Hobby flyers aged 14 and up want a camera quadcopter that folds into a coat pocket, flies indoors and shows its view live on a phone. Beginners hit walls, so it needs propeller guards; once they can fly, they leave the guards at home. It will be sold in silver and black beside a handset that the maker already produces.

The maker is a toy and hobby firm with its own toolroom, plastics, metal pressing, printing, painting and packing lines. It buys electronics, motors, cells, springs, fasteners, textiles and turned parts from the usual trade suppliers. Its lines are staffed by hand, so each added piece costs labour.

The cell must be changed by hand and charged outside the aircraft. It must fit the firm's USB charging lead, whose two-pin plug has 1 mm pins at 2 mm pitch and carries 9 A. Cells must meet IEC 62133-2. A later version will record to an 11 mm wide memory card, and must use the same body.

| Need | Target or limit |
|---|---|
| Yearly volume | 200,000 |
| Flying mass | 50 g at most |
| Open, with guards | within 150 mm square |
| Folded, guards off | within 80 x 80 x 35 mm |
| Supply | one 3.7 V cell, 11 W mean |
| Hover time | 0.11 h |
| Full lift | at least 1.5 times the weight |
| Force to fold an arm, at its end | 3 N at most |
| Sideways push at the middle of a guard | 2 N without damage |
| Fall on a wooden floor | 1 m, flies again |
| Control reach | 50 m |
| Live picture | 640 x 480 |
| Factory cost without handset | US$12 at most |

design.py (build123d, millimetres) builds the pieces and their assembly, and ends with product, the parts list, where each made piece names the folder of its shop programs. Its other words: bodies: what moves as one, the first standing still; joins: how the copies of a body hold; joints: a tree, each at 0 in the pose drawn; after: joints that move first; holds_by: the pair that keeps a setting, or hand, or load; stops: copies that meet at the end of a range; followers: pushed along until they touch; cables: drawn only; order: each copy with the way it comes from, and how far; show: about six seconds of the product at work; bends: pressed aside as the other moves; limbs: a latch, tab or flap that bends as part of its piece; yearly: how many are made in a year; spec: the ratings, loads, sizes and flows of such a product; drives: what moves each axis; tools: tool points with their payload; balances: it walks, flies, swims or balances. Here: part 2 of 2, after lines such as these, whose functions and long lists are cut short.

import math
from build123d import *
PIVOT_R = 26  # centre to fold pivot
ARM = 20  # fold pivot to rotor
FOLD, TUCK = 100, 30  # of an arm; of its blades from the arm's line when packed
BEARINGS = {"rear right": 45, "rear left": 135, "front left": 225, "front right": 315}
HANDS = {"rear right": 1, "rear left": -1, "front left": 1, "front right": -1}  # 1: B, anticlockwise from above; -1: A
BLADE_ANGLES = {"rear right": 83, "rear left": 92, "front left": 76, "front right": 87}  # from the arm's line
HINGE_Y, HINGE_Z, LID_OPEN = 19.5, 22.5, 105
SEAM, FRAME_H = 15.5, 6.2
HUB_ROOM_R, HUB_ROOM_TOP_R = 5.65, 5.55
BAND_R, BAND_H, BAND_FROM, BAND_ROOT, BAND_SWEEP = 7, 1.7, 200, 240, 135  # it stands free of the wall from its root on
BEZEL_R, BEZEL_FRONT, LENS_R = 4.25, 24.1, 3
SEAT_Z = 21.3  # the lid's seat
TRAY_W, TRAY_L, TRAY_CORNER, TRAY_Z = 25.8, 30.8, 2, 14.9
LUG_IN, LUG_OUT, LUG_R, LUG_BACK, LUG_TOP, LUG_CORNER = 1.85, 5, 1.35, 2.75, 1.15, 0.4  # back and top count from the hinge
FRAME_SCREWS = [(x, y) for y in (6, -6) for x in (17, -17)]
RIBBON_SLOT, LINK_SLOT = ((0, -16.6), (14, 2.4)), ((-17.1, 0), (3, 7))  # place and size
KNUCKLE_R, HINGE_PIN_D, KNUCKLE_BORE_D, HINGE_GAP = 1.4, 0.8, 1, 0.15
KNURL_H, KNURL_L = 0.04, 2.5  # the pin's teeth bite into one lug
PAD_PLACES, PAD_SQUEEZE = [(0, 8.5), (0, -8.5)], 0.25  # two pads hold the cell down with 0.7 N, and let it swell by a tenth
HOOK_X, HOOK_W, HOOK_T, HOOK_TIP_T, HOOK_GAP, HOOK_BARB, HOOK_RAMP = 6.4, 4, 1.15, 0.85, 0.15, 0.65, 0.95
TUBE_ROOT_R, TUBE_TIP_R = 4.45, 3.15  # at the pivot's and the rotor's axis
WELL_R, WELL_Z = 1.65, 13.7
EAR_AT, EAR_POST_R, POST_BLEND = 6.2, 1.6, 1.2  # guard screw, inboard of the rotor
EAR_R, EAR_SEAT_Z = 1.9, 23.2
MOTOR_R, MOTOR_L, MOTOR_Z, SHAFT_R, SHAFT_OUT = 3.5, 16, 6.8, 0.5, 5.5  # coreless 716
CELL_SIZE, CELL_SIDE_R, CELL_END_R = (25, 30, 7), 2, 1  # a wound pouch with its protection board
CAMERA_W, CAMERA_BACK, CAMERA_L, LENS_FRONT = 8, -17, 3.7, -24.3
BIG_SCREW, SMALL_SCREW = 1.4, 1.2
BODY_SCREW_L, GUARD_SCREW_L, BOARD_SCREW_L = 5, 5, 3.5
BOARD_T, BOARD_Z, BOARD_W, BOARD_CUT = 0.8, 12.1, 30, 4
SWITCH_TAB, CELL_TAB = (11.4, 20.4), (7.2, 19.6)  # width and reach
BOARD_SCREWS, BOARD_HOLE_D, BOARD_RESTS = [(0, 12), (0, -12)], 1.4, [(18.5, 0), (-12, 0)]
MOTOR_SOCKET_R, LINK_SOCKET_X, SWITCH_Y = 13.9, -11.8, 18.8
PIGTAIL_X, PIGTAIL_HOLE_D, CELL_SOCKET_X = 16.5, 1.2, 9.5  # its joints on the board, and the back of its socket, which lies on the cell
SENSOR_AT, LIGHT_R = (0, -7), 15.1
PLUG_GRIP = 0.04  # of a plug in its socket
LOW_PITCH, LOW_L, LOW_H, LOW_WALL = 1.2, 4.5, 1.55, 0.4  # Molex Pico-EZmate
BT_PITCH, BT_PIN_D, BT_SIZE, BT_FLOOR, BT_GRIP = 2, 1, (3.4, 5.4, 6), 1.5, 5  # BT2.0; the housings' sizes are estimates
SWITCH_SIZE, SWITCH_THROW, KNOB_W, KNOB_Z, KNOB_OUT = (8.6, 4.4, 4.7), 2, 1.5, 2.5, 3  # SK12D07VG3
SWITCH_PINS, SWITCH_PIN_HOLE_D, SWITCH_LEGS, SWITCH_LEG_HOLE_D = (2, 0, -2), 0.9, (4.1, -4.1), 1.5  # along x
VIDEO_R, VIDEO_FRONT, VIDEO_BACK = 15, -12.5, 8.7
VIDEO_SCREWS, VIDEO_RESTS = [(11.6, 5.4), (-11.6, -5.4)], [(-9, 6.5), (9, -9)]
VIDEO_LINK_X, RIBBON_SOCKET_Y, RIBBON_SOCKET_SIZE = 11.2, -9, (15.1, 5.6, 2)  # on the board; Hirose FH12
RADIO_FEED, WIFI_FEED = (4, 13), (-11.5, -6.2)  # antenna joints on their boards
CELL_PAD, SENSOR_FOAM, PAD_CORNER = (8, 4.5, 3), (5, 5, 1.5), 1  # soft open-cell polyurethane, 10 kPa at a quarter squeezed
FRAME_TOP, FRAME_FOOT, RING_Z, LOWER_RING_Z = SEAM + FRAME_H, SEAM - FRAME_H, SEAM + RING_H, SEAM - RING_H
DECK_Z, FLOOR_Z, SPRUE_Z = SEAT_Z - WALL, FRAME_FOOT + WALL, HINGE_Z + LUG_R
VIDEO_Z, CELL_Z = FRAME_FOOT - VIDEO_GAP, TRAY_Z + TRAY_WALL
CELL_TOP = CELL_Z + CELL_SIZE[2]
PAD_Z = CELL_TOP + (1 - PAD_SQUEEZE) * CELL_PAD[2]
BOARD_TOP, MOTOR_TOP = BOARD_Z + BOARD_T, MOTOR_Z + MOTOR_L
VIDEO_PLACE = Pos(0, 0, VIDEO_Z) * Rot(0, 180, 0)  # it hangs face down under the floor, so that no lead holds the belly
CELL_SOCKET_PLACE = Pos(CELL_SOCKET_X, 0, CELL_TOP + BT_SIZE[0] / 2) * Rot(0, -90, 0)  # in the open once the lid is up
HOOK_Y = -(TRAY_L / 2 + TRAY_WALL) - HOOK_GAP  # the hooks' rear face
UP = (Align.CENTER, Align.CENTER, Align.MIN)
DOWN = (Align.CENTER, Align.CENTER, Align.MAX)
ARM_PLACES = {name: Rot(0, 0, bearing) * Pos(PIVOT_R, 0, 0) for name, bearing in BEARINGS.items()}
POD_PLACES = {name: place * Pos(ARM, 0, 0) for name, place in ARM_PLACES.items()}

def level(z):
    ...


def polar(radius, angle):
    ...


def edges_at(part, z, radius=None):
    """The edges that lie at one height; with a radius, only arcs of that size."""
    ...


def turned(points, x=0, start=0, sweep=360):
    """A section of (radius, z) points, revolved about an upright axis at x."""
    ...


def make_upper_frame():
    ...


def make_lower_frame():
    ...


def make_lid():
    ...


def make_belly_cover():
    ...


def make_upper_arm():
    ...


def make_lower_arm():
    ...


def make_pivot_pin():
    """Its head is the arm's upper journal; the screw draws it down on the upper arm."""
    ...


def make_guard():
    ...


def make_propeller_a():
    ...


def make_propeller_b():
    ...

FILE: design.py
# ---- Boards and pads ----
def flight_board_outline():
    """Corners, anticlockwise: a square with cut corners, and tabs for the pigtail and the switch."""
    half, cut = BOARD_W / 2, BOARD_W / 2 - BOARD_CUT
    (cell_w, cell_x), (switch_w, switch_y) = CELL_TAB, SWITCH_TAB
    return [(cut, -half), (half, -cut), (half, -cell_w / 2), (cell_x, -cell_w / 2), (cell_x, cell_w / 2), (half, cell_w / 2), (half, cut), (cut, half),
            (switch_w / 2, half), (switch_w / 2, switch_y), (-switch_w / 2, switch_y), (-switch_w / 2, half), (-cut, half), (-half, cut), (-half, -cut),
            (-cut, -half)]


def make_flight_board():
    with BuildPart() as board:
        with BuildSketch() as plan:
            Polygon(*flight_board_outline(), align=None)
            fillet(plan.vertices(), 0.6)
            with Locations(*BOARD_SCREWS):
                Circle(BOARD_HOLE_D / 2, mode=Mode.SUBTRACT)
            for places, d in ((SWITCH_PINS, SWITCH_PIN_HOLE_D), (SWITCH_LEGS, SWITCH_LEG_HOLE_D)):
                with Locations(*[(x, SWITCH_Y) for x in places]):
                    Circle(d / 2, mode=Mode.SUBTRACT)
            with Locations((PIGTAIL_X, 0)):
                with GridLocations(0, BT_PITCH, 1, 2):
                    Circle(PIGTAIL_HOLE_D / 2, mode=Mode.SUBTRACT)
        extrude(amount=BOARD_T)
    return board.part


def make_video_board():
    with BuildPart() as board:
        with BuildSketch():
            Circle(VIDEO_R)
            with Locations((0, VIDEO_FRONT)):
                Rectangle(3 * VIDEO_R, VIDEO_BACK - VIDEO_FRONT, align=(Align.CENTER, Align.MIN), mode=Mode.INTERSECT)
            with Locations(*[(-x, y) for x, y in VIDEO_SCREWS]):
                Circle(BOARD_HOLE_D / 2, mode=Mode.SUBTRACT)
        extrude(amount=BOARD_T)
    return board.part


def pad(size):
    with BuildPart() as foam:
        with BuildSketch():
            RectangleRounded(*size[:2], PAD_CORNER)
        extrude(amount=size[2])
    return foam.part


def make_cell_pad():
    return pad(CELL_PAD)


def make_sensor_foam():
    """Stuck under the tray: its dry, open face lies on the pressure sensor, whose port breathes through it."""
    return pad(SENSOR_FOAM)


# ---- Bought units ----
def make_motor_case():
    """Can, end cap with the brushes, and the tube that carries the magnet and two bronze bushes."""
    can, magnet, bore, bush = MOTOR_R - 0.4, 2.4, 0.9, SHAFT_R + 0.02
    with BuildPart() as case:
        add(turned([(0, 0), (MOTOR_R, 0), (MOTOR_R, MOTOR_L), (bush, MOTOR_L), (bush, MOTOR_L - 1.5), (bore, MOTOR_L - 1.5), (bore, 5.9), (bush, 5.9),
                    (bush, 4.4), (magnet, 4.4), (magnet, 13.6), (1.4, 13.6), (1.4, MOTOR_L - 0.4), (can, MOTOR_L - 0.4),
                    (can, 1.1), (1.6, 1.1), (1.6, 0.6), (0, 0.6)]))
        fillet(edges_at(case, MOTOR_L, MOTOR_R), 0.3)
        with Locations((0, 1.05, 1.1), (0, -1.05, 1.1)):
            Box(4.4, 0.2, 1, align=UP)
    return case.part


def make_motor_rotor():
    """Shaft, commutator and cup winding."""
    inner, outer, top = 2.55, 2.95, MOTOR_L + SHAFT_OUT
    with BuildPart() as rotor:
        add(turned([(0, 0.6), (SHAFT_R, 0.7), (SHAFT_R, 1.2), (0.9, 1.2), (0.9, 3.1), (outer, 3.1), (outer, 14.8), (inner, 14.8), (inner, 4.1),
                    (SHAFT_R, 4.1), (SHAFT_R, top), (0, top)]))
        chamfer(edges_at(rotor, top), 0.15)
    return rotor.part


def make_cell():
    with BuildPart() as cell:
        Box(*CELL_SIZE, align=UP)
        fillet(cell.edges().filter_by(Axis.Y), CELL_SIDE_R)
        fillet(cell.faces().filter_by(Axis.Y).edges(), CELL_END_R)
    return cell.part


def make_camera():
    """Sensor block and lens barrel; the lens looks along -y."""
    with BuildPart() as camera:
        with BuildSketch(Plane.XZ.offset(-CAMERA_BACK)):
            RectangleRounded(CAMERA_W, CAMERA_W, 0.5)
        extrude(amount=CAMERA_L)
        with BuildSketch(Plane.XZ.offset(-CAMERA_BACK)):
            Circle(LENS_R)
        extrude(amount=CAMERA_BACK - LENS_FRONT)
        chamfer(camera.edges().sort_by(Axis.Y)[0], 0.5)
        with Locations(Plane.XZ.offset(-LENS_FRONT)):
            Cone(0.6, 1.1, 0.4, align=DOWN, mode=Mode.SUBTRACT)
    return camera.part


def low_socket(ways):
    """Molex Pico-EZmate header; the plug is pressed in from above and its leads leave along +x."""
    with BuildPart() as socket:
        Box(LOW_L, LOW_PITCH * ways + 1.8, LOW_H, align=UP)
        with Locations((0, 0, LOW_WALL)):
            Box(LOW_L - 2 * LOW_WALL, LOW_PITCH * ways + 1.8 - 2 * LOW_WALL, LOW_H, align=UP, mode=Mode.SUBTRACT)
            Box(LOW_L, LOW_PITCH * ways, LOW_H, align=(Align.MIN, Align.CENTER, Align.MIN), mode=Mode.SUBTRACT)
    return socket.part


def low_plug(ways):
    with BuildPart() as plug:
        with Locations((0, 0, LOW_WALL)):
            Box(LOW_L - 2 * LOW_WALL, LOW_PITCH * ways + 1.8 - 2 * LOW_WALL + PLUG_GRIP, LOW_H - LOW_WALL, align=UP)
            Box(LOW_L / 2, LOW_PITCH * ways, LOW_H - LOW_WALL, align=(Align.MIN, Align.CENTER, Align.MIN))
    return plug.part


def make_cell_socket():
    """Shroud with a key slot and two solid pins, on the end of the pigtail."""
    with BuildPart() as socket:
        Box(*BT_SIZE, align=UP)
        fillet(socket.edges().filter_by(Axis.Z), 0.4)
        with Locations((0, 0, BT_FLOOR)):
            Box(BT_SIZE[0] - 1, BT_SIZE[1] - 1, BT_SIZE[2], align=UP, mode=Mode.SUBTRACT)
            Box(BT_SIZE[0], 1, BT_SIZE[2], align=(Align.MIN, Align.CENTER, Align.MIN), mode=Mode.SUBTRACT)
        with GridLocations(0, BT_PITCH, 1, 2):
            Cylinder(BT_PIN_D / 2, BT_SIZE[2] - 1.3, align=UP)
    return socket.part


def make_cell_plug():
    """Keyed nose, and a head for finger and thumb."""
    with BuildPart() as plug:
        with Locations((0, 0, BT_SIZE[2])):
            Box(*BT_SIZE[:2], BT_GRIP, align=UP)
        fillet(plug.edges().filter_by(Axis.Z), 0.4)
        with Locations((0, 0, BT_FLOOR)):
            Box(BT_SIZE[0] - 1, BT_SIZE[1] - 1 + PLUG_GRIP, BT_SIZE[2] - BT_FLOOR, align=UP)
            Box(BT_SIZE[0] / 2, 0.9, BT_SIZE[2] - BT_FLOOR, align=(Align.MIN, Align.CENTER, Align.MIN))
        with GridLocations(0, BT_PITCH, 1, 2):
            Cylinder(BT_PIN_D / 2, BT_SIZE[2] - 1, align=UP, mode=Mode.SUBTRACT)
    return plug.part


def make_ribbon_socket():
    with BuildPart() as socket:
        Box(*RIBBON_SOCKET_SIZE, align=UP)
        with Locations((0, -RIBBON_SOCKET_SIZE[1] / 2, RIBBON_SOCKET_SIZE[2] / 2)):
            Box(12.6, 1, 0.4, mode=Mode.SUBTRACT)
    return socket.part


def make_switch_case():
    """Side slide switch; the knob points along +y."""
    with BuildPart() as case:
        Box(*SWITCH_SIZE, align=UP)
        with Locations((0, 0, KNOB_Z)):
            Box(4 + SWITCH_THROW, 2.1, 2.1, mode=Mode.SUBTRACT)
            Box(KNOB_W + SWITCH_THROW + 0.1, SWITCH_SIZE[1], KNOB_W + 0.1, align=(Align.CENTER, Align.MIN, Align.CENTER), mode=Mode.SUBTRACT)
        with Locations(*[(x, 0) for x in SWITCH_PINS]):  # pins and legs are clipped after soldering
            Box(0.6, 0.3, BOARD_T + 0.6, align=DOWN)
        with Locations(*[(x, 0) for x in SWITCH_LEGS]):
            Box(0.4, 1.2, BOARD_T + 0.6, align=DOWN)
    return case.part


def make_switch_knob():
    with BuildPart() as knob:
        Box(4, 2, 2)
        Box(KNOB_W, SWITCH_SIZE[1] / 2 + KNOB_OUT, KNOB_W, align=(Align.CENTER, Align.MIN, Align.CENTER))
    return knob.part


def screw(d, length):
    """Pan-head tapping screw with a cross recess."""
    head_r, head_h = 0.96 * d, 0.83 * d
    with BuildPart() as piece:
        add(turned([(0, -length), (0.1 * d, -length), (d / 2, 0.8 * d - length), (d / 2, 0), (head_r, 0), (head_r, 0.55 * head_h),
                    (0.7 * head_r, head_h), (0, head_h)]))
        with Locations((0, 0, head_h)):
            with PolarLocations(0, 2, angular_range=180):
                Box(d, d / 4, d / 2, align=DOWN, mode=Mode.SUBTRACT)
    return piece.part


def make_hinge_pin():
    with BuildPart() as pin:
        Cylinder(HINGE_PIN_D / 2, 2 * LUG_OUT, align=UP)
        chamfer(pin.edges().filter_by(GeomType.CIRCLE), 0.1)
        with BuildSketch(level(2 * LUG_OUT - 0.2)):
            with PolarLocations(HINGE_PIN_D / 2 - KNURL_H, 8):
                RegularPolygon(2 * KNURL_H, 4)
        extrude(amount=-KNURL_L)
    return pin.part


if __name__ == "__main__":
    upper_arm, lower_arm, pivot_pin, guard = make_upper_arm(), make_lower_arm(), make_pivot_pin(), make_guard()
    propeller_a, propeller_b, motor_case, motor_rotor = make_propeller_a(), make_propeller_b(), make_motor_case(), make_motor_rotor()
    body_screw, guard_screw, board_screw = screw(BIG_SCREW, BODY_SCREW_L), screw(SMALL_SCREW, GUARD_SCREW_L), screw(SMALL_SCREW, BOARD_SCREW_L)
    motor_socket, motor_plug, link_socket, link_plug = low_socket(2), low_plug(2), low_socket(4), low_plug(4)
    cell_pad = make_cell_pad()
    arms, pods = ARM_PLACES.values(), POD_PLACES.values()
    motor_sockets = [Rot(0, 0, bearing) * Pos(MOTOR_SOCKET_R, 0, BOARD_TOP) for bearing in BEARINGS.values()]
    link_sockets = [Pos(LINK_SOCKET_X, 0, BOARD_TOP) * Rot(0, 0, 180), VIDEO_PLACE * Pos(VIDEO_LINK_X, 0, BOARD_T)]
    board_screws = [Pos(x, y, BOARD_TOP) for x, y in BOARD_SCREWS] + [VIDEO_PLACE * Pos(-x, y, BOARD_T) for x, y in VIDEO_SCREWS]
    assembly = Compound(children=[
        Location() * make_lower_frame(),  # Lower frame-1
        Location() * make_upper_frame(),  # Upper frame-1
        Location() * make_belly_cover(),  # Belly cover-1
        Location() * make_lid(),  # Lid-1
        Pos(-LUG_OUT, HINGE_Y, HINGE_Z) * Rot(0, 90, 0) * make_hinge_pin(),  # Hinge pin-1
        *[Pos(x, y, SEAT_Z) * body_screw for x, y in FRAME_SCREWS],  # Frame screw
        *[place * lower_arm for place in arms],  # Lower arm
        *[place * upper_arm for place in arms],  # Upper arm
        *[place * pivot_pin for place in arms],  # Pivot pin
        *[place * Pos(0, 0, WELL_Z) * Rot(180, 0, 0) * body_screw for place in arms],  # Pivot screw
        *[place * Pos(0, 0, MOTOR_Z) * motor_case for place in pods],  # Motor case
        *[place * Pos(0, 0, MOTOR_Z) * motor_rotor for place in pods],  # Motor rotor
        *[POD_PLACES[name] * Rot(0, 0, BLADE_ANGLES[name]) * propeller_a for name in BEARINGS if HANDS[name] < 0],  # Propeller A
        *[POD_PLACES[name] * Rot(0, 0, BLADE_ANGLES[name]) * propeller_b for name in BEARINGS if HANDS[name] > 0],  # Propeller B
        *[place * guard for place in pods],  # Guard
        *[place * Pos(-EAR_AT, 0, EAR_SEAT_Z) * guard_screw for place in pods],  # Guard screw
        Pos(0, 0, BOARD_Z) * make_flight_board(),  # Flight board-1
        *[place * board_screw for place in board_screws],  # Board screw
        Pos(*SENSOR_AT, TRAY_Z - SENSOR_FOAM[2]) * make_sensor_foam(),  # Sensor foam-1
        *[place * motor_socket for place in motor_sockets],  # Motor socket
        *[place * motor_plug for place in motor_sockets],  # Motor plug
        *[place * link_socket for place in link_sockets],  # Link socket
        *[place * link_plug for place in link_sockets],  # Link plug
        CELL_SOCKET_PLACE * make_cell_socket(),  # Cell socket-1
        CELL_SOCKET_PLACE * make_cell_plug(),  # Cell plug-1
        Pos(0, SWITCH_Y, BOARD_TOP) * make_switch_case(),  # Switch case-1
        Pos(SWITCH_THROW / 2, SWITCH_Y, BOARD_TOP + KNOB_Z) * make_switch_knob(),  # Switch knob-1
        *[Pos(x, y, PAD_Z - CELL_PAD[2]) * cell_pad for x, y in PAD_PLACES],  # Cell pad
        Pos(0, 0, CELL_Z) * make_cell(),  # Cell-1
        Pos(0, 0, SEAM) * make_camera(),  # Camera-1
        VIDEO_PLACE * make_video_board(),  # Video board-1
        VIDEO_PLACE * Pos(0, RIBBON_SOCKET_Y, BOARD_T) * make_ribbon_socket(),  # Ribbon socket-1
    ])


# ---- The product ----
NAMES = list(BEARINGS)
NUMBERS = {name: k + 1 for k, name in enumerate(NAMES)}
PROPELLERS = {name: f"Propeller {'B' if HANDS[name] > 0 else 'A'}-{k // 2 + 1}" for k, name in enumerate(NAMES)}
ARM_PIECES = ("Lower arm", "Upper arm", "Pivot pin", "Pivot screw", "Motor case", "Guard", "Guard screw")
SILVER, BLACK = "#d9dbde paint", "#1d1d1f plastic"
MOTOR = "coreless DC motor 716, 7 x 16 mm, 3.7 V 1.7 A, 14000 rpm/V, 1 mm shaft"
CELL = "lithium polymer pouch cell, 7 x 25 x 30 over all, 3.7 V 350 mAh 25C, with protection board (short circuit, deep discharge) and thermistor"
CAMERA = "camera module OV2640 with its own JPEG encoder, run at 640 x 480 (0.3 megapixels), 24-way ribbon 40 long"
SWITCH = "slide switch SK12D07VG3, SPDT, 8.6 x 4.4 x 4.7, 3 mm side knob, 30 V 0.3 A"
MOTOR_LEAD, LINK_LEAD, CELL_LEAD, RIBBON_T = 0.5, 0.5, 1.6, 0.14  # the cell's leads and the pigtail are AWG 22 in silicone
# Hovering takes about 22,000 rpm and 0.6 mN m a rotor, 2.9 A in all, for 6.5 minutes; full throttle lifts 1.8 times the weight.
RATED_TORQUE, FULL_TORQUE, FULL_RPM = 0.0007, 0.0011, 30000  # N m at 1.1 and 1.7 A
MOTOR_OHMS, MOTOR_LIMIT = 0.92, 1.8  # of the winding; the amps to which the flight board holds a starting or blocked motor


def spot(place, *point):
    return [round(v, 3) for v in (place * Pos(*point)).position]


def way(place, *direction):
    return [round(v, 3) for v in ((place * Pos(*direction)).position - place.position).normalized()]


def cable(d, colour, stations):
    """Stations: body, the place that the point is measured in, point, direction."""
    through = [[body, spot(place, *point), way(place, *direction)] for body, place, point, direction in stations]
    return {"d": d, "finish": f"{colour} plastic", "through": through}


def motor_lead(name, side):
    """Up beside the can, slack along the arm, and round the pivot's boss on the side that folding unwinds; out through the hub's slot to the plug."""
    place, arm, y, z = ARM_PLACES[name], f"{name} arm", 0.3 * side, SEAM - 0.9 + 0.3 * side
    rise, bend, curl = ARM - MOTOR_R - 0.26, 1.5, 3.7
    colour = {(-1, 1): "red", (-1, -1): "blue", (1, 1): "white", (1, -1): "black"}[HANDS[name], side]
    in_arm = [((rise + 2 * bend, y, MOTOR_Z), (0, 0, -1)), ((rise + bend, y, MOTOR_Z - bend), (-1, 0, 0)), ((rise, y, MOTOR_Z), (0, 0, 1)),
              ((rise, y, z - 1.8), (0, 0, 1)), ((rise - 1.8, y, z), (-1, 0, 0)), ((10.5, -1.9, z), (-1, 0, 0)), ((6, 0.3, z), (-1, 0.8, 0)),
              ((*polar(curl, 45), z), (-1, 0.7, 0)), ((0, curl, z), (-1, 0, 0)), ((*polar(curl + 0.4, 135), z), (-1, -0.3, 0))]
    plug = (MOTOR_SOCKET_R + LOW_L / 2 - PIVOT_R, side * LOW_PITCH / 2, BOARD_TOP + 1)
    return cable(MOTOR_LEAD, colour, [*[(arm, place, *station) for station in in_arm], ("body", place, plug, (-1, 0, 0))])


def link_lead(k, colour):
    """With a bight of slack beside the tray, then down through the floor."""
    y, top, low, mouth, slot = (k - 1.5) * LOW_PITCH, BOARD_TOP + 1, VIDEO_Z - BOARD_T - 1, LINK_SOCKET_X - LOW_L / 2, LINK_SLOT[0][0]
    bend = 3.2 * LINK_LEAD
    return cable(LINK_LEAD, colour, [("body", Location(), *station) for station in (
        ((LINK_SOCKET_X, y, top), (-1, 0, 0)), ((mouth, y, top), (-1, 0, 0)), ((mouth - bend, y, top + bend), (0, 0, 1)),
        ((mouth - 2 * bend, y, DECK_Z - 1.5), (-1, 0, 0)), ((mouth - 3 * bend, y, top + bend), (0, 0, -1)), ((slot, y, FRAME_FOOT), (0.3, 0, -1)),
        ((mouth, y, low), (1, 0, 0)), ((-VIDEO_LINK_X, y, low), (1, 0, 0)))])


def pigtail(side, colour):
    """From its joint on the flight board up through the deck, and over to the socket."""
    y, z, bend = side * BT_PITCH / 2, CELL_SOCKET_PLACE.position.Z, 3.1 * CELL_LEAD
    return cable(CELL_LEAD, colour, [("body", Location(), *station) for station in (
        ((PIGTAIL_X, y, BOARD_TOP), (0, 0, 1)), ((PIGTAIL_X, y, z - bend), (0, 0, 1)), ((PIGTAIL_X - bend, y, z), (-1, 0, 0)), ((CELL_SOCKET_X, y, z), (-1, 0, 0)))])


def cell_lead(side, colour):
    """From the protection board at the cell's front end, back over the cell and round the pad to the plug."""
    back, bend, z = CELL_SOCKET_X - BT_SIZE[2] - BT_GRIP, 3.8 * CELL_LEAD + side * BT_PITCH / 2, CELL_TOP + CELL_LEAD / 2
    return cable(CELL_LEAD, colour, [("body", Location(), *station) for station in (
        ((back - bend, 2 - CELL_SIZE[1] / 2, z - 0.5), (0, 1, 0.2)), ((back - bend, side * BT_PITCH / 2 - bend, z + 0.2), (0, 1, 0.1)),
        ((back, side * BT_PITCH / 2, CELL_SOCKET_PLACE.position.Z), (1, 0, 0)))])


def ribbon():
    """Down through the floor, in a long fold above the video board, and round its front edge into the socket.

    Let out, the fold brings the loose board 25 mm below the frame, to be plugged in the hand."""
    y, high, low, mouth_z, fold_y = CAMERA_BACK - 0.2, FRAME_FOOT - 0.2, VIDEO_Z + 0.2, VIDEO_Z - BOARD_T - RIBBON_SOCKET_SIZE[2] / 2, 0
    fold, wrap = (high - low) / 2, (low - mouth_z) / 2
    return cable(RIBBON_T, "orange", [("body", Location(), (0, *point), (0, *direction)) for point, direction in (
        ((y, SEAM - CAMERA_W / 2), (0, -1)), ((y, high + 1.5), (0, -1)), ((y + 1.5, high), (1, 0)), ((fold_y, high), (1, 0)), ((fold_y + fold, low + fold), (0, -1)),
        ((fold_y, low), (-1, 0)), ((VIDEO_FRONT, low), (-1, 0)), ((VIDEO_FRONT - wrap, mouth_z + wrap), (0, -1)), ((VIDEO_FRONT, mouth_z), (1, 0)),
        ((RIBBON_SOCKET_Y - RIBBON_SOCKET_SIZE[1] / 2, mouth_z), (1, 0)))])


def antenna(place, feed, first, arc):
    """A quarter-wave wire of 31 mm from its joint on a board, laid round inside the wall: (radius, bearing, z) on the way."""
    along_wall = [("body", Rot(0, 0, angle), (radius, 0, z), (0, 1, 0)) for radius, angle, z in arc]
    return cable(0.4, "white", [("body", place, feed, first), *along_wall])

def arm_steps(name):
    n = NUMBERS[name]
    return [{"group": f"{name} arm", "steps": [
        {"put": [f"Upper arm-{n}"]},
        {"put": [f"Motor case-{n}", f"Motor rotor-{n}"], "from": [0, 0, -1], "travel": 20},
        {"put": [f"Lower arm-{n}"], "from": [0, 0, -1], "travel": 20},
        {"put": [f"Pivot pin-{n}"], "from": [0, 0, 1], "travel": 12},
        {"put": [f"Pivot screw-{n}"], "from": [0, 0, -1], "travel": 12}]},
        {"put": [f"@{name} arm"], "from": [0, 0, 1], "travel": 25}]


def each(piece, count=4):
    return [f"{piece}-{k + 1}" for k in range(count)]


def from_below(*copies, travel=15):
    return {"put": list(copies), "from": [0, 0, -1], "travel": travel}


def from_above(*copies, travel=15):
    return {"put": list(copies), "from": [0, 0, 1], "travel": travel}


def band_limb(name):
    """The free length of the upper band, which the detent ribs press outward."""
    place = ARM_PLACES[name]
    corners = [spot(place, x, y, 0) for x, y in ((-1.2, -BAND_R - 0.2), (BAND_R, -TUBE_TIP_R), (-1.2, -4.4), (BAND_R, -BAND_R - 0.2))]
    xs, ys = [c[0] for c in corners], [c[1] for c in corners]
    return {"name": f"{name} detent", "of": "Upper frame-1", "box": [[min(xs), min(ys), SEAM - 0.1], [max(xs), max(ys), SEAM + BAND_H + 0.1]],
            "at": spot(place, *polar((BAND_R + HUB_ROOM_R) / 2, BAND_ROOT), SEAM + BAND_H / 2), "axis": [0, 0, -1], "range": [0, 7]}


def rotors(turns, offset=0):
    """Each rotor after so many turns its own way, with its blades along its arm or offset from it."""
    return {f"{name} rotor": 360 * turns * HANDS[name] + offset - BLADE_ANGLES[name] for name in NAMES}


product = {
    "name": "Folding pocket quadcopter with camera and guards",
    "yearly": 200000,
    "pieces": {
        "Lower frame": {"folder": "lower_frame", "material": "ABS", "finish": SILVER},
        "Upper frame": {"folder": "upper_frame", "material": "ABS", "finish": SILVER},
        "Belly cover": {"folder": "belly_cover", "material": "ABS", "finish": BLACK},
        "Lid": {"folder": "lid", "material": "ABS", "finish": BLACK},
        "Lower arm": {"folder": "lower_arm", "material": "ABS", "finish": BLACK},
        "Upper arm": {"folder": "upper_arm", "material": "ABS", "finish": SILVER},
        "Pivot pin": {"folder": "pivot_pin", "material": "ABS", "finish": BLACK},
        "Guard": {"folder": "guard", "material": "PP", "finish": BLACK},
        "Propeller A": {"folder": "propeller_a", "material": "PP", "finish": BLACK},
        "Propeller B": {"folder": "propeller_b", "material": "PP", "finish": BLACK},
        "Flight board": {"folder": "flight_board", "material": "FR4", "finish": "green plastic"},
        "Video board": {"folder": "video_board", "material": "FR4", "finish": "green plastic"},
        "Cell pad": {"folder": "cell_pad", "material": "foam", "finish": "black foam"},
        "Sensor foam": {"folder": "sensor_foam", "material": "foam", "finish": "black foam"},
        "Motor case": {"bought": MOTOR, "material": "steel", "finish": "nickel", "grams": 2.3},
        "Motor rotor": {"bought": MOTOR, "material": "steel", "finish": "copper", "grams": 0.5},
        "Cell": {"bought": CELL, "finish": "aluminium", "grams": 10},
        "Camera": {"bought": CAMERA, "finish": "black plastic", "grams": 0.5},
        "Switch case": {"bought": SWITCH, "finish": "nickel", "grams": 0.4},
        "Switch knob": {"bought": SWITCH, "finish": "black plastic", "grams": 0.03},
        "Motor socket": {"bought": "Molex Pico-EZmate header, 2 ways, 2.5 A", "finish": "black plastic", "grams": 0.04},
        "Motor plug": {"bought": "Molex Pico-EZmate plug, 2 ways, 2.5 A", "finish": "white plastic", "grams": 0.03},
        "Link socket": {"bought": "Molex Pico-EZmate header, 4 ways, 2 A", "finish": "black plastic", "grams": 0.06},
        "Link plug": {"bought": "Molex Pico-EZmate plug, 4 ways, 2 A", "finish": "white plastic", "grams": 0.05},
        "Cell socket": {"bought": "BT2.0 battery connector, male, two 1 mm pins at 2 mm pitch, on a pigtail, 9 A", "finish": "white plastic", "grams": 0.15},
        "Cell plug": {"bought": "BT2.0 battery connector, female, on the cell's leads, 9 A", "finish": "white plastic", "grams": 0.15},
        "Ribbon socket": {"bought": "FPC connector Hirose FH12, 24 ways, 0.5 mm pitch", "finish": "white plastic", "grams": 0.3},
        "Frame screw": {"bought": f"TAPPING {BIG_SCREW}x{BODY_SCREW_L}"},
        "Pivot screw": {"bought": f"TAPPING {BIG_SCREW}x{BODY_SCREW_L}", "finish": "blackened steel"},
        "Guard screw": {"bought": f"TAPPING {SMALL_SCREW}x{GUARD_SCREW_L}", "finish": "blackened steel"},
        "Board screw": {"bought": f"TAPPING {SMALL_SCREW}x{BOARD_SCREW_L}"},
        "Hinge pin": {"bought": "knurled pin 0.8 x 10, straight knurl at one end", "material": "steel", "finish": "nickel", "grams": 0.04},
    },
    "bodies": {
        "body": ["Lower frame-1"],
        **{f"{name} arm": [f"{piece}-{n}" for piece in ARM_PIECES] for name, n in NUMBERS.items()},
        **{f"{name} rotor": [f"Motor rotor-{n}", PROPELLERS[name]] for name, n in NUMBERS.items()},
        "lid": ["Lid-1", *each("Cell pad", 2)],
        "switch": ["Switch knob-1"],
    },
    "joins": [
        ["Belly cover-1", "Lower frame-1", "snap"], ["Hinge pin-1", "Upper frame-1", "press"], ["Sensor foam-1", "Upper frame-1", "glue"],
        *[[copy, "Lid-1", "glue"] for copy in each("Cell pad", 2)],
        *[[copy, "Flight board-1", "solder"] for copy in (*each("Motor socket"), "Link socket-1", "Switch case-1")],
        *[[copy, "Video board-1", "solder"] for copy in ("Link socket-2", "Ribbon socket-1")],
        *[[plug, plug.replace("plug", "socket"), "press"] for plug in (*each("Motor plug"), *each("Link plug", 2), "Cell plug-1")],
        *[join for name, n in NUMBERS.items() for join in (
            [f"Upper arm-{n}", f"Lower arm-{n}", "snap"], [f"Motor case-{n}", f"Upper arm-{n}", "press"], [PROPELLERS[name], f"Motor rotor-{n}", "press"])],
    ],
    "joints": [
        *[{"name": f"{name} fold", "type": "hinge", "on": "body", "moves": f"{name} arm", "at": spot(ARM_PLACES[name], 0, 0, SEAM), "axis": [0, 0, 1],
           "range": [0, FOLD], "after": rotors(0), "holds_by": ["Upper frame-1", f"Upper arm-{n}"]} for name, n in NUMBERS.items()],
        *[{"name": f"{name} rotor", "type": "hinge", "on": f"{name} arm", "moves": f"{name} rotor", "at": spot(POD_PLACES[name], 0, 0, MOTOR_TOP),
           "axis": [0, 0, 1]} for name in NAMES],
        {"name": "lid", "type": "hinge", "on": "body", "moves": "lid", "at": [0, HINGE_Y, HINGE_Z], "axis": [-1, 0, 0], "range": [0, LID_OPEN],
         "holds_by": ["Lid-1", "Upper frame-1"]},
        {"name": "power", "type": "slide", "on": "body", "moves": "switch", "at": [0, SWITCH_Y, BOARD_TOP + KNOB_Z], "axis": [-1, 0, 0],
         "range": [0, SWITCH_THROW], "holds_by": ["Switch knob-1", "Switch case-1"]},
    ],
    "stops": [
        *[{"joint": f"{name} fold", "at": at, "between": [f"Lower arm-{n}", "Lower frame-1"]} for name, n in NUMBERS.items() for at in (0, FOLD)],
        *[{"joint": "lid", "at": at, "between": ["Lid-1", "Upper frame-1"]} for at in (0, LID_OPEN)],
        *[{"joint": "power", "at": at, "between": ["Switch knob-1", "Switch case-1"]} for at in (0, SWITCH_THROW)],
    ],
    "limbs": [
        *[band_limb(name) for name in NAMES],
        {"name": "lid hooks", "of": "Lid-1", "box": [[-HOOK_X - HOOK_W, HOOK_Y - 2, BOARD_Z], [HOOK_X + HOOK_W, HOOK_Y + 1, SEAT_Z - 0.1]],
         "at": [0, HOOK_Y - HOOK_T / 2, SEAT_Z], "axis": [-1, 0, 0], "range": [0, 5.5]},
    ],
    "bends": [[copy, "Cell-1"] for copy in each("Cell pad", 2)],  # the shut lid squeezes the foam
    "followers": [
        *[{"joint": f"{name} detent", "between": [f"{name} detent", f"Upper arm-{n}"], "toward": -1} for name, n in NUMBERS.items()],
        {"joint": "lid hooks", "between": ["lid hooks", "Upper frame-1"], "toward": -1},
    ],
    "drives": [{"joint": f"{name} rotor", "by": [f"Motor case-{n}", f"Motor rotor-{n}"], "rated": RATED_TORQUE, "peak": FULL_TORQUE,
                "speed": 6 * FULL_RPM, "brake": False} for name, n in NUMBERS.items()],
    "tools": [{"on": "Camera-1", "at": [0, LENS_FRONT, SEAM], "payload_kg": 0}],
    "balances": True,
    # Rails:  CELL   3.7 V, 3 A mean and 7.7 A at most: cell, cell leads, plug and socket, pigtail, J1 of the flight board.
    #         VBAT   CELL behind the power transistor Q5, which the slide switch works: off cuts the motors too.
    #         +3V0   0.06 A from U5, which VBAT enables: processor, gyro, pressure sensor, radio and lights, all on the flight board.
    #         BOOST  3.6 V at least, from the video board's step-up converter, also while the motors pull VBAT down to 2.5 V.
    #         +3V3   0.22 A mean and 0.4 A at most from BOOST, by a regulator: Wi-Fi processor and camera.
    #         +2V8 and +1V2   0.04 A from +3V3, by two small regulators: the camera's sensor and core.
    # Motors: rear right Q1 and J2, rear left Q2 and J3, front left Q3 and J4, front right Q4 and J5, each on a pair of leads through its arm.
    #         A winding would take 4 A at a stall. The processor reads a shunt under each transistor, narrows the pulses to hold 1.8 A,
    #         and stops a motor that stays at that limit on half its pulse for 0.2 s.
    # Camera: ribbon to J2 of the video board. Link: four leads, for VBAT, ground and a serial pair. There are no brakes, encoders or fans.
    "cables": [
        *[motor_lead(name, side) for name in NAMES for side in (1, -1)],
        *[link_lead(k, colour) for k, colour in enumerate(("red", "black", "yellow", "green"))],
        pigtail(1, "red"), pigtail(-1, "black"), cell_lead(1, "red"), cell_lead(-1, "black"),
        ribbon(),
        antenna(Location(), (*RADIO_FEED, BOARD_Z), (0, 0.8, -1), [(17, 100, 10.9), (19.3, 135, 11.4), (20.8, 161, 12.1)]),
        antenna(VIDEO_PLACE, (*WIFI_FEED, BOARD_T), (-0.8, 0.3, 1), [(18.6, 0, 7.6), (18.8, 33, 8.6), (18.8, 65, 9)]),
    ],
    "order": [
        {"put": ["Lower frame-1"]},
        {"group": "flight board", "steps": [{"put": ["Flight board-1"]}, from_above(*each("Motor socket"), "Link socket-1"), from_above("Switch case-1", "Switch knob-1")]},
        from_above("@flight board"), from_above(*each("Board screw", 2)), from_above("Camera-1"),
        *[step for name in NAMES for step in arm_steps(name)],
        from_above(*each("Motor plug"), "Link plug-1"),
        {"group": "upper frame", "steps": [{"put": ["Upper frame-1"]}, from_below("Sensor foam-1")]},
        from_above("@upper frame"), from_above(*each("Frame screw")),  # the pigtail is fed up through the deck on the way
        {"group": "video board", "steps": [{"put": ["Video board-1"]}, from_below("Link socket-2", "Ribbon socket-1")]},
        from_below("@video board"),  # its ribbon is pushed in and latched first, 25 mm below its place
        from_below(*each("Board screw")[2:]), from_below("Link plug-2"), from_below("Belly cover-1"),
        from_above("Cell-1"), from_above("Cell socket-1"), {"put": ["Cell plug-1"], "from": [-1, 0, 0], "travel": 6},
        {"group": "lid", "steps": [{"put": ["Lid-1"]}, from_below(*each("Cell pad", 2))]}, from_above("@lid"),
        {"put": ["Hinge pin-1"], "from": [1, 0, 0], "travel": 11},
        from_above(*each("Guard")), from_above(*each("Guard screw")), from_above(*PROPELLERS.values()),
    ],
    "show": [
        {"move": {"lid": LID_OPEN}, "seconds": 0.6},
        {"move": {"lid": 0}, "seconds": 0.5},
        {"move": {"power": SWITCH_THROW}, "seconds": 0.2},
        {"move": rotors(6), "seconds": 2.6, "steady": True},
        {"move": {"power": 0}, "seconds": 0.2},
        {"move": {f"{name} fold": FOLD for name in NAMES}, "seconds": 1},
        {"move": rotors(6, TUCK), "seconds": 0.4},
        {"move": rotors(6), "seconds": 0.3},
        {"move": {f"{name} fold": 0 for name in NAMES}, "seconds": 0.9},
    ],
    "spec": {"grams": 44, "volts": 3.7, "watts": 11, "run_hours": 0.11, "loads": [{"joint": f"{name} rotor", "newton_metres": FULL_TORQUE} for name in NAMES]},
}
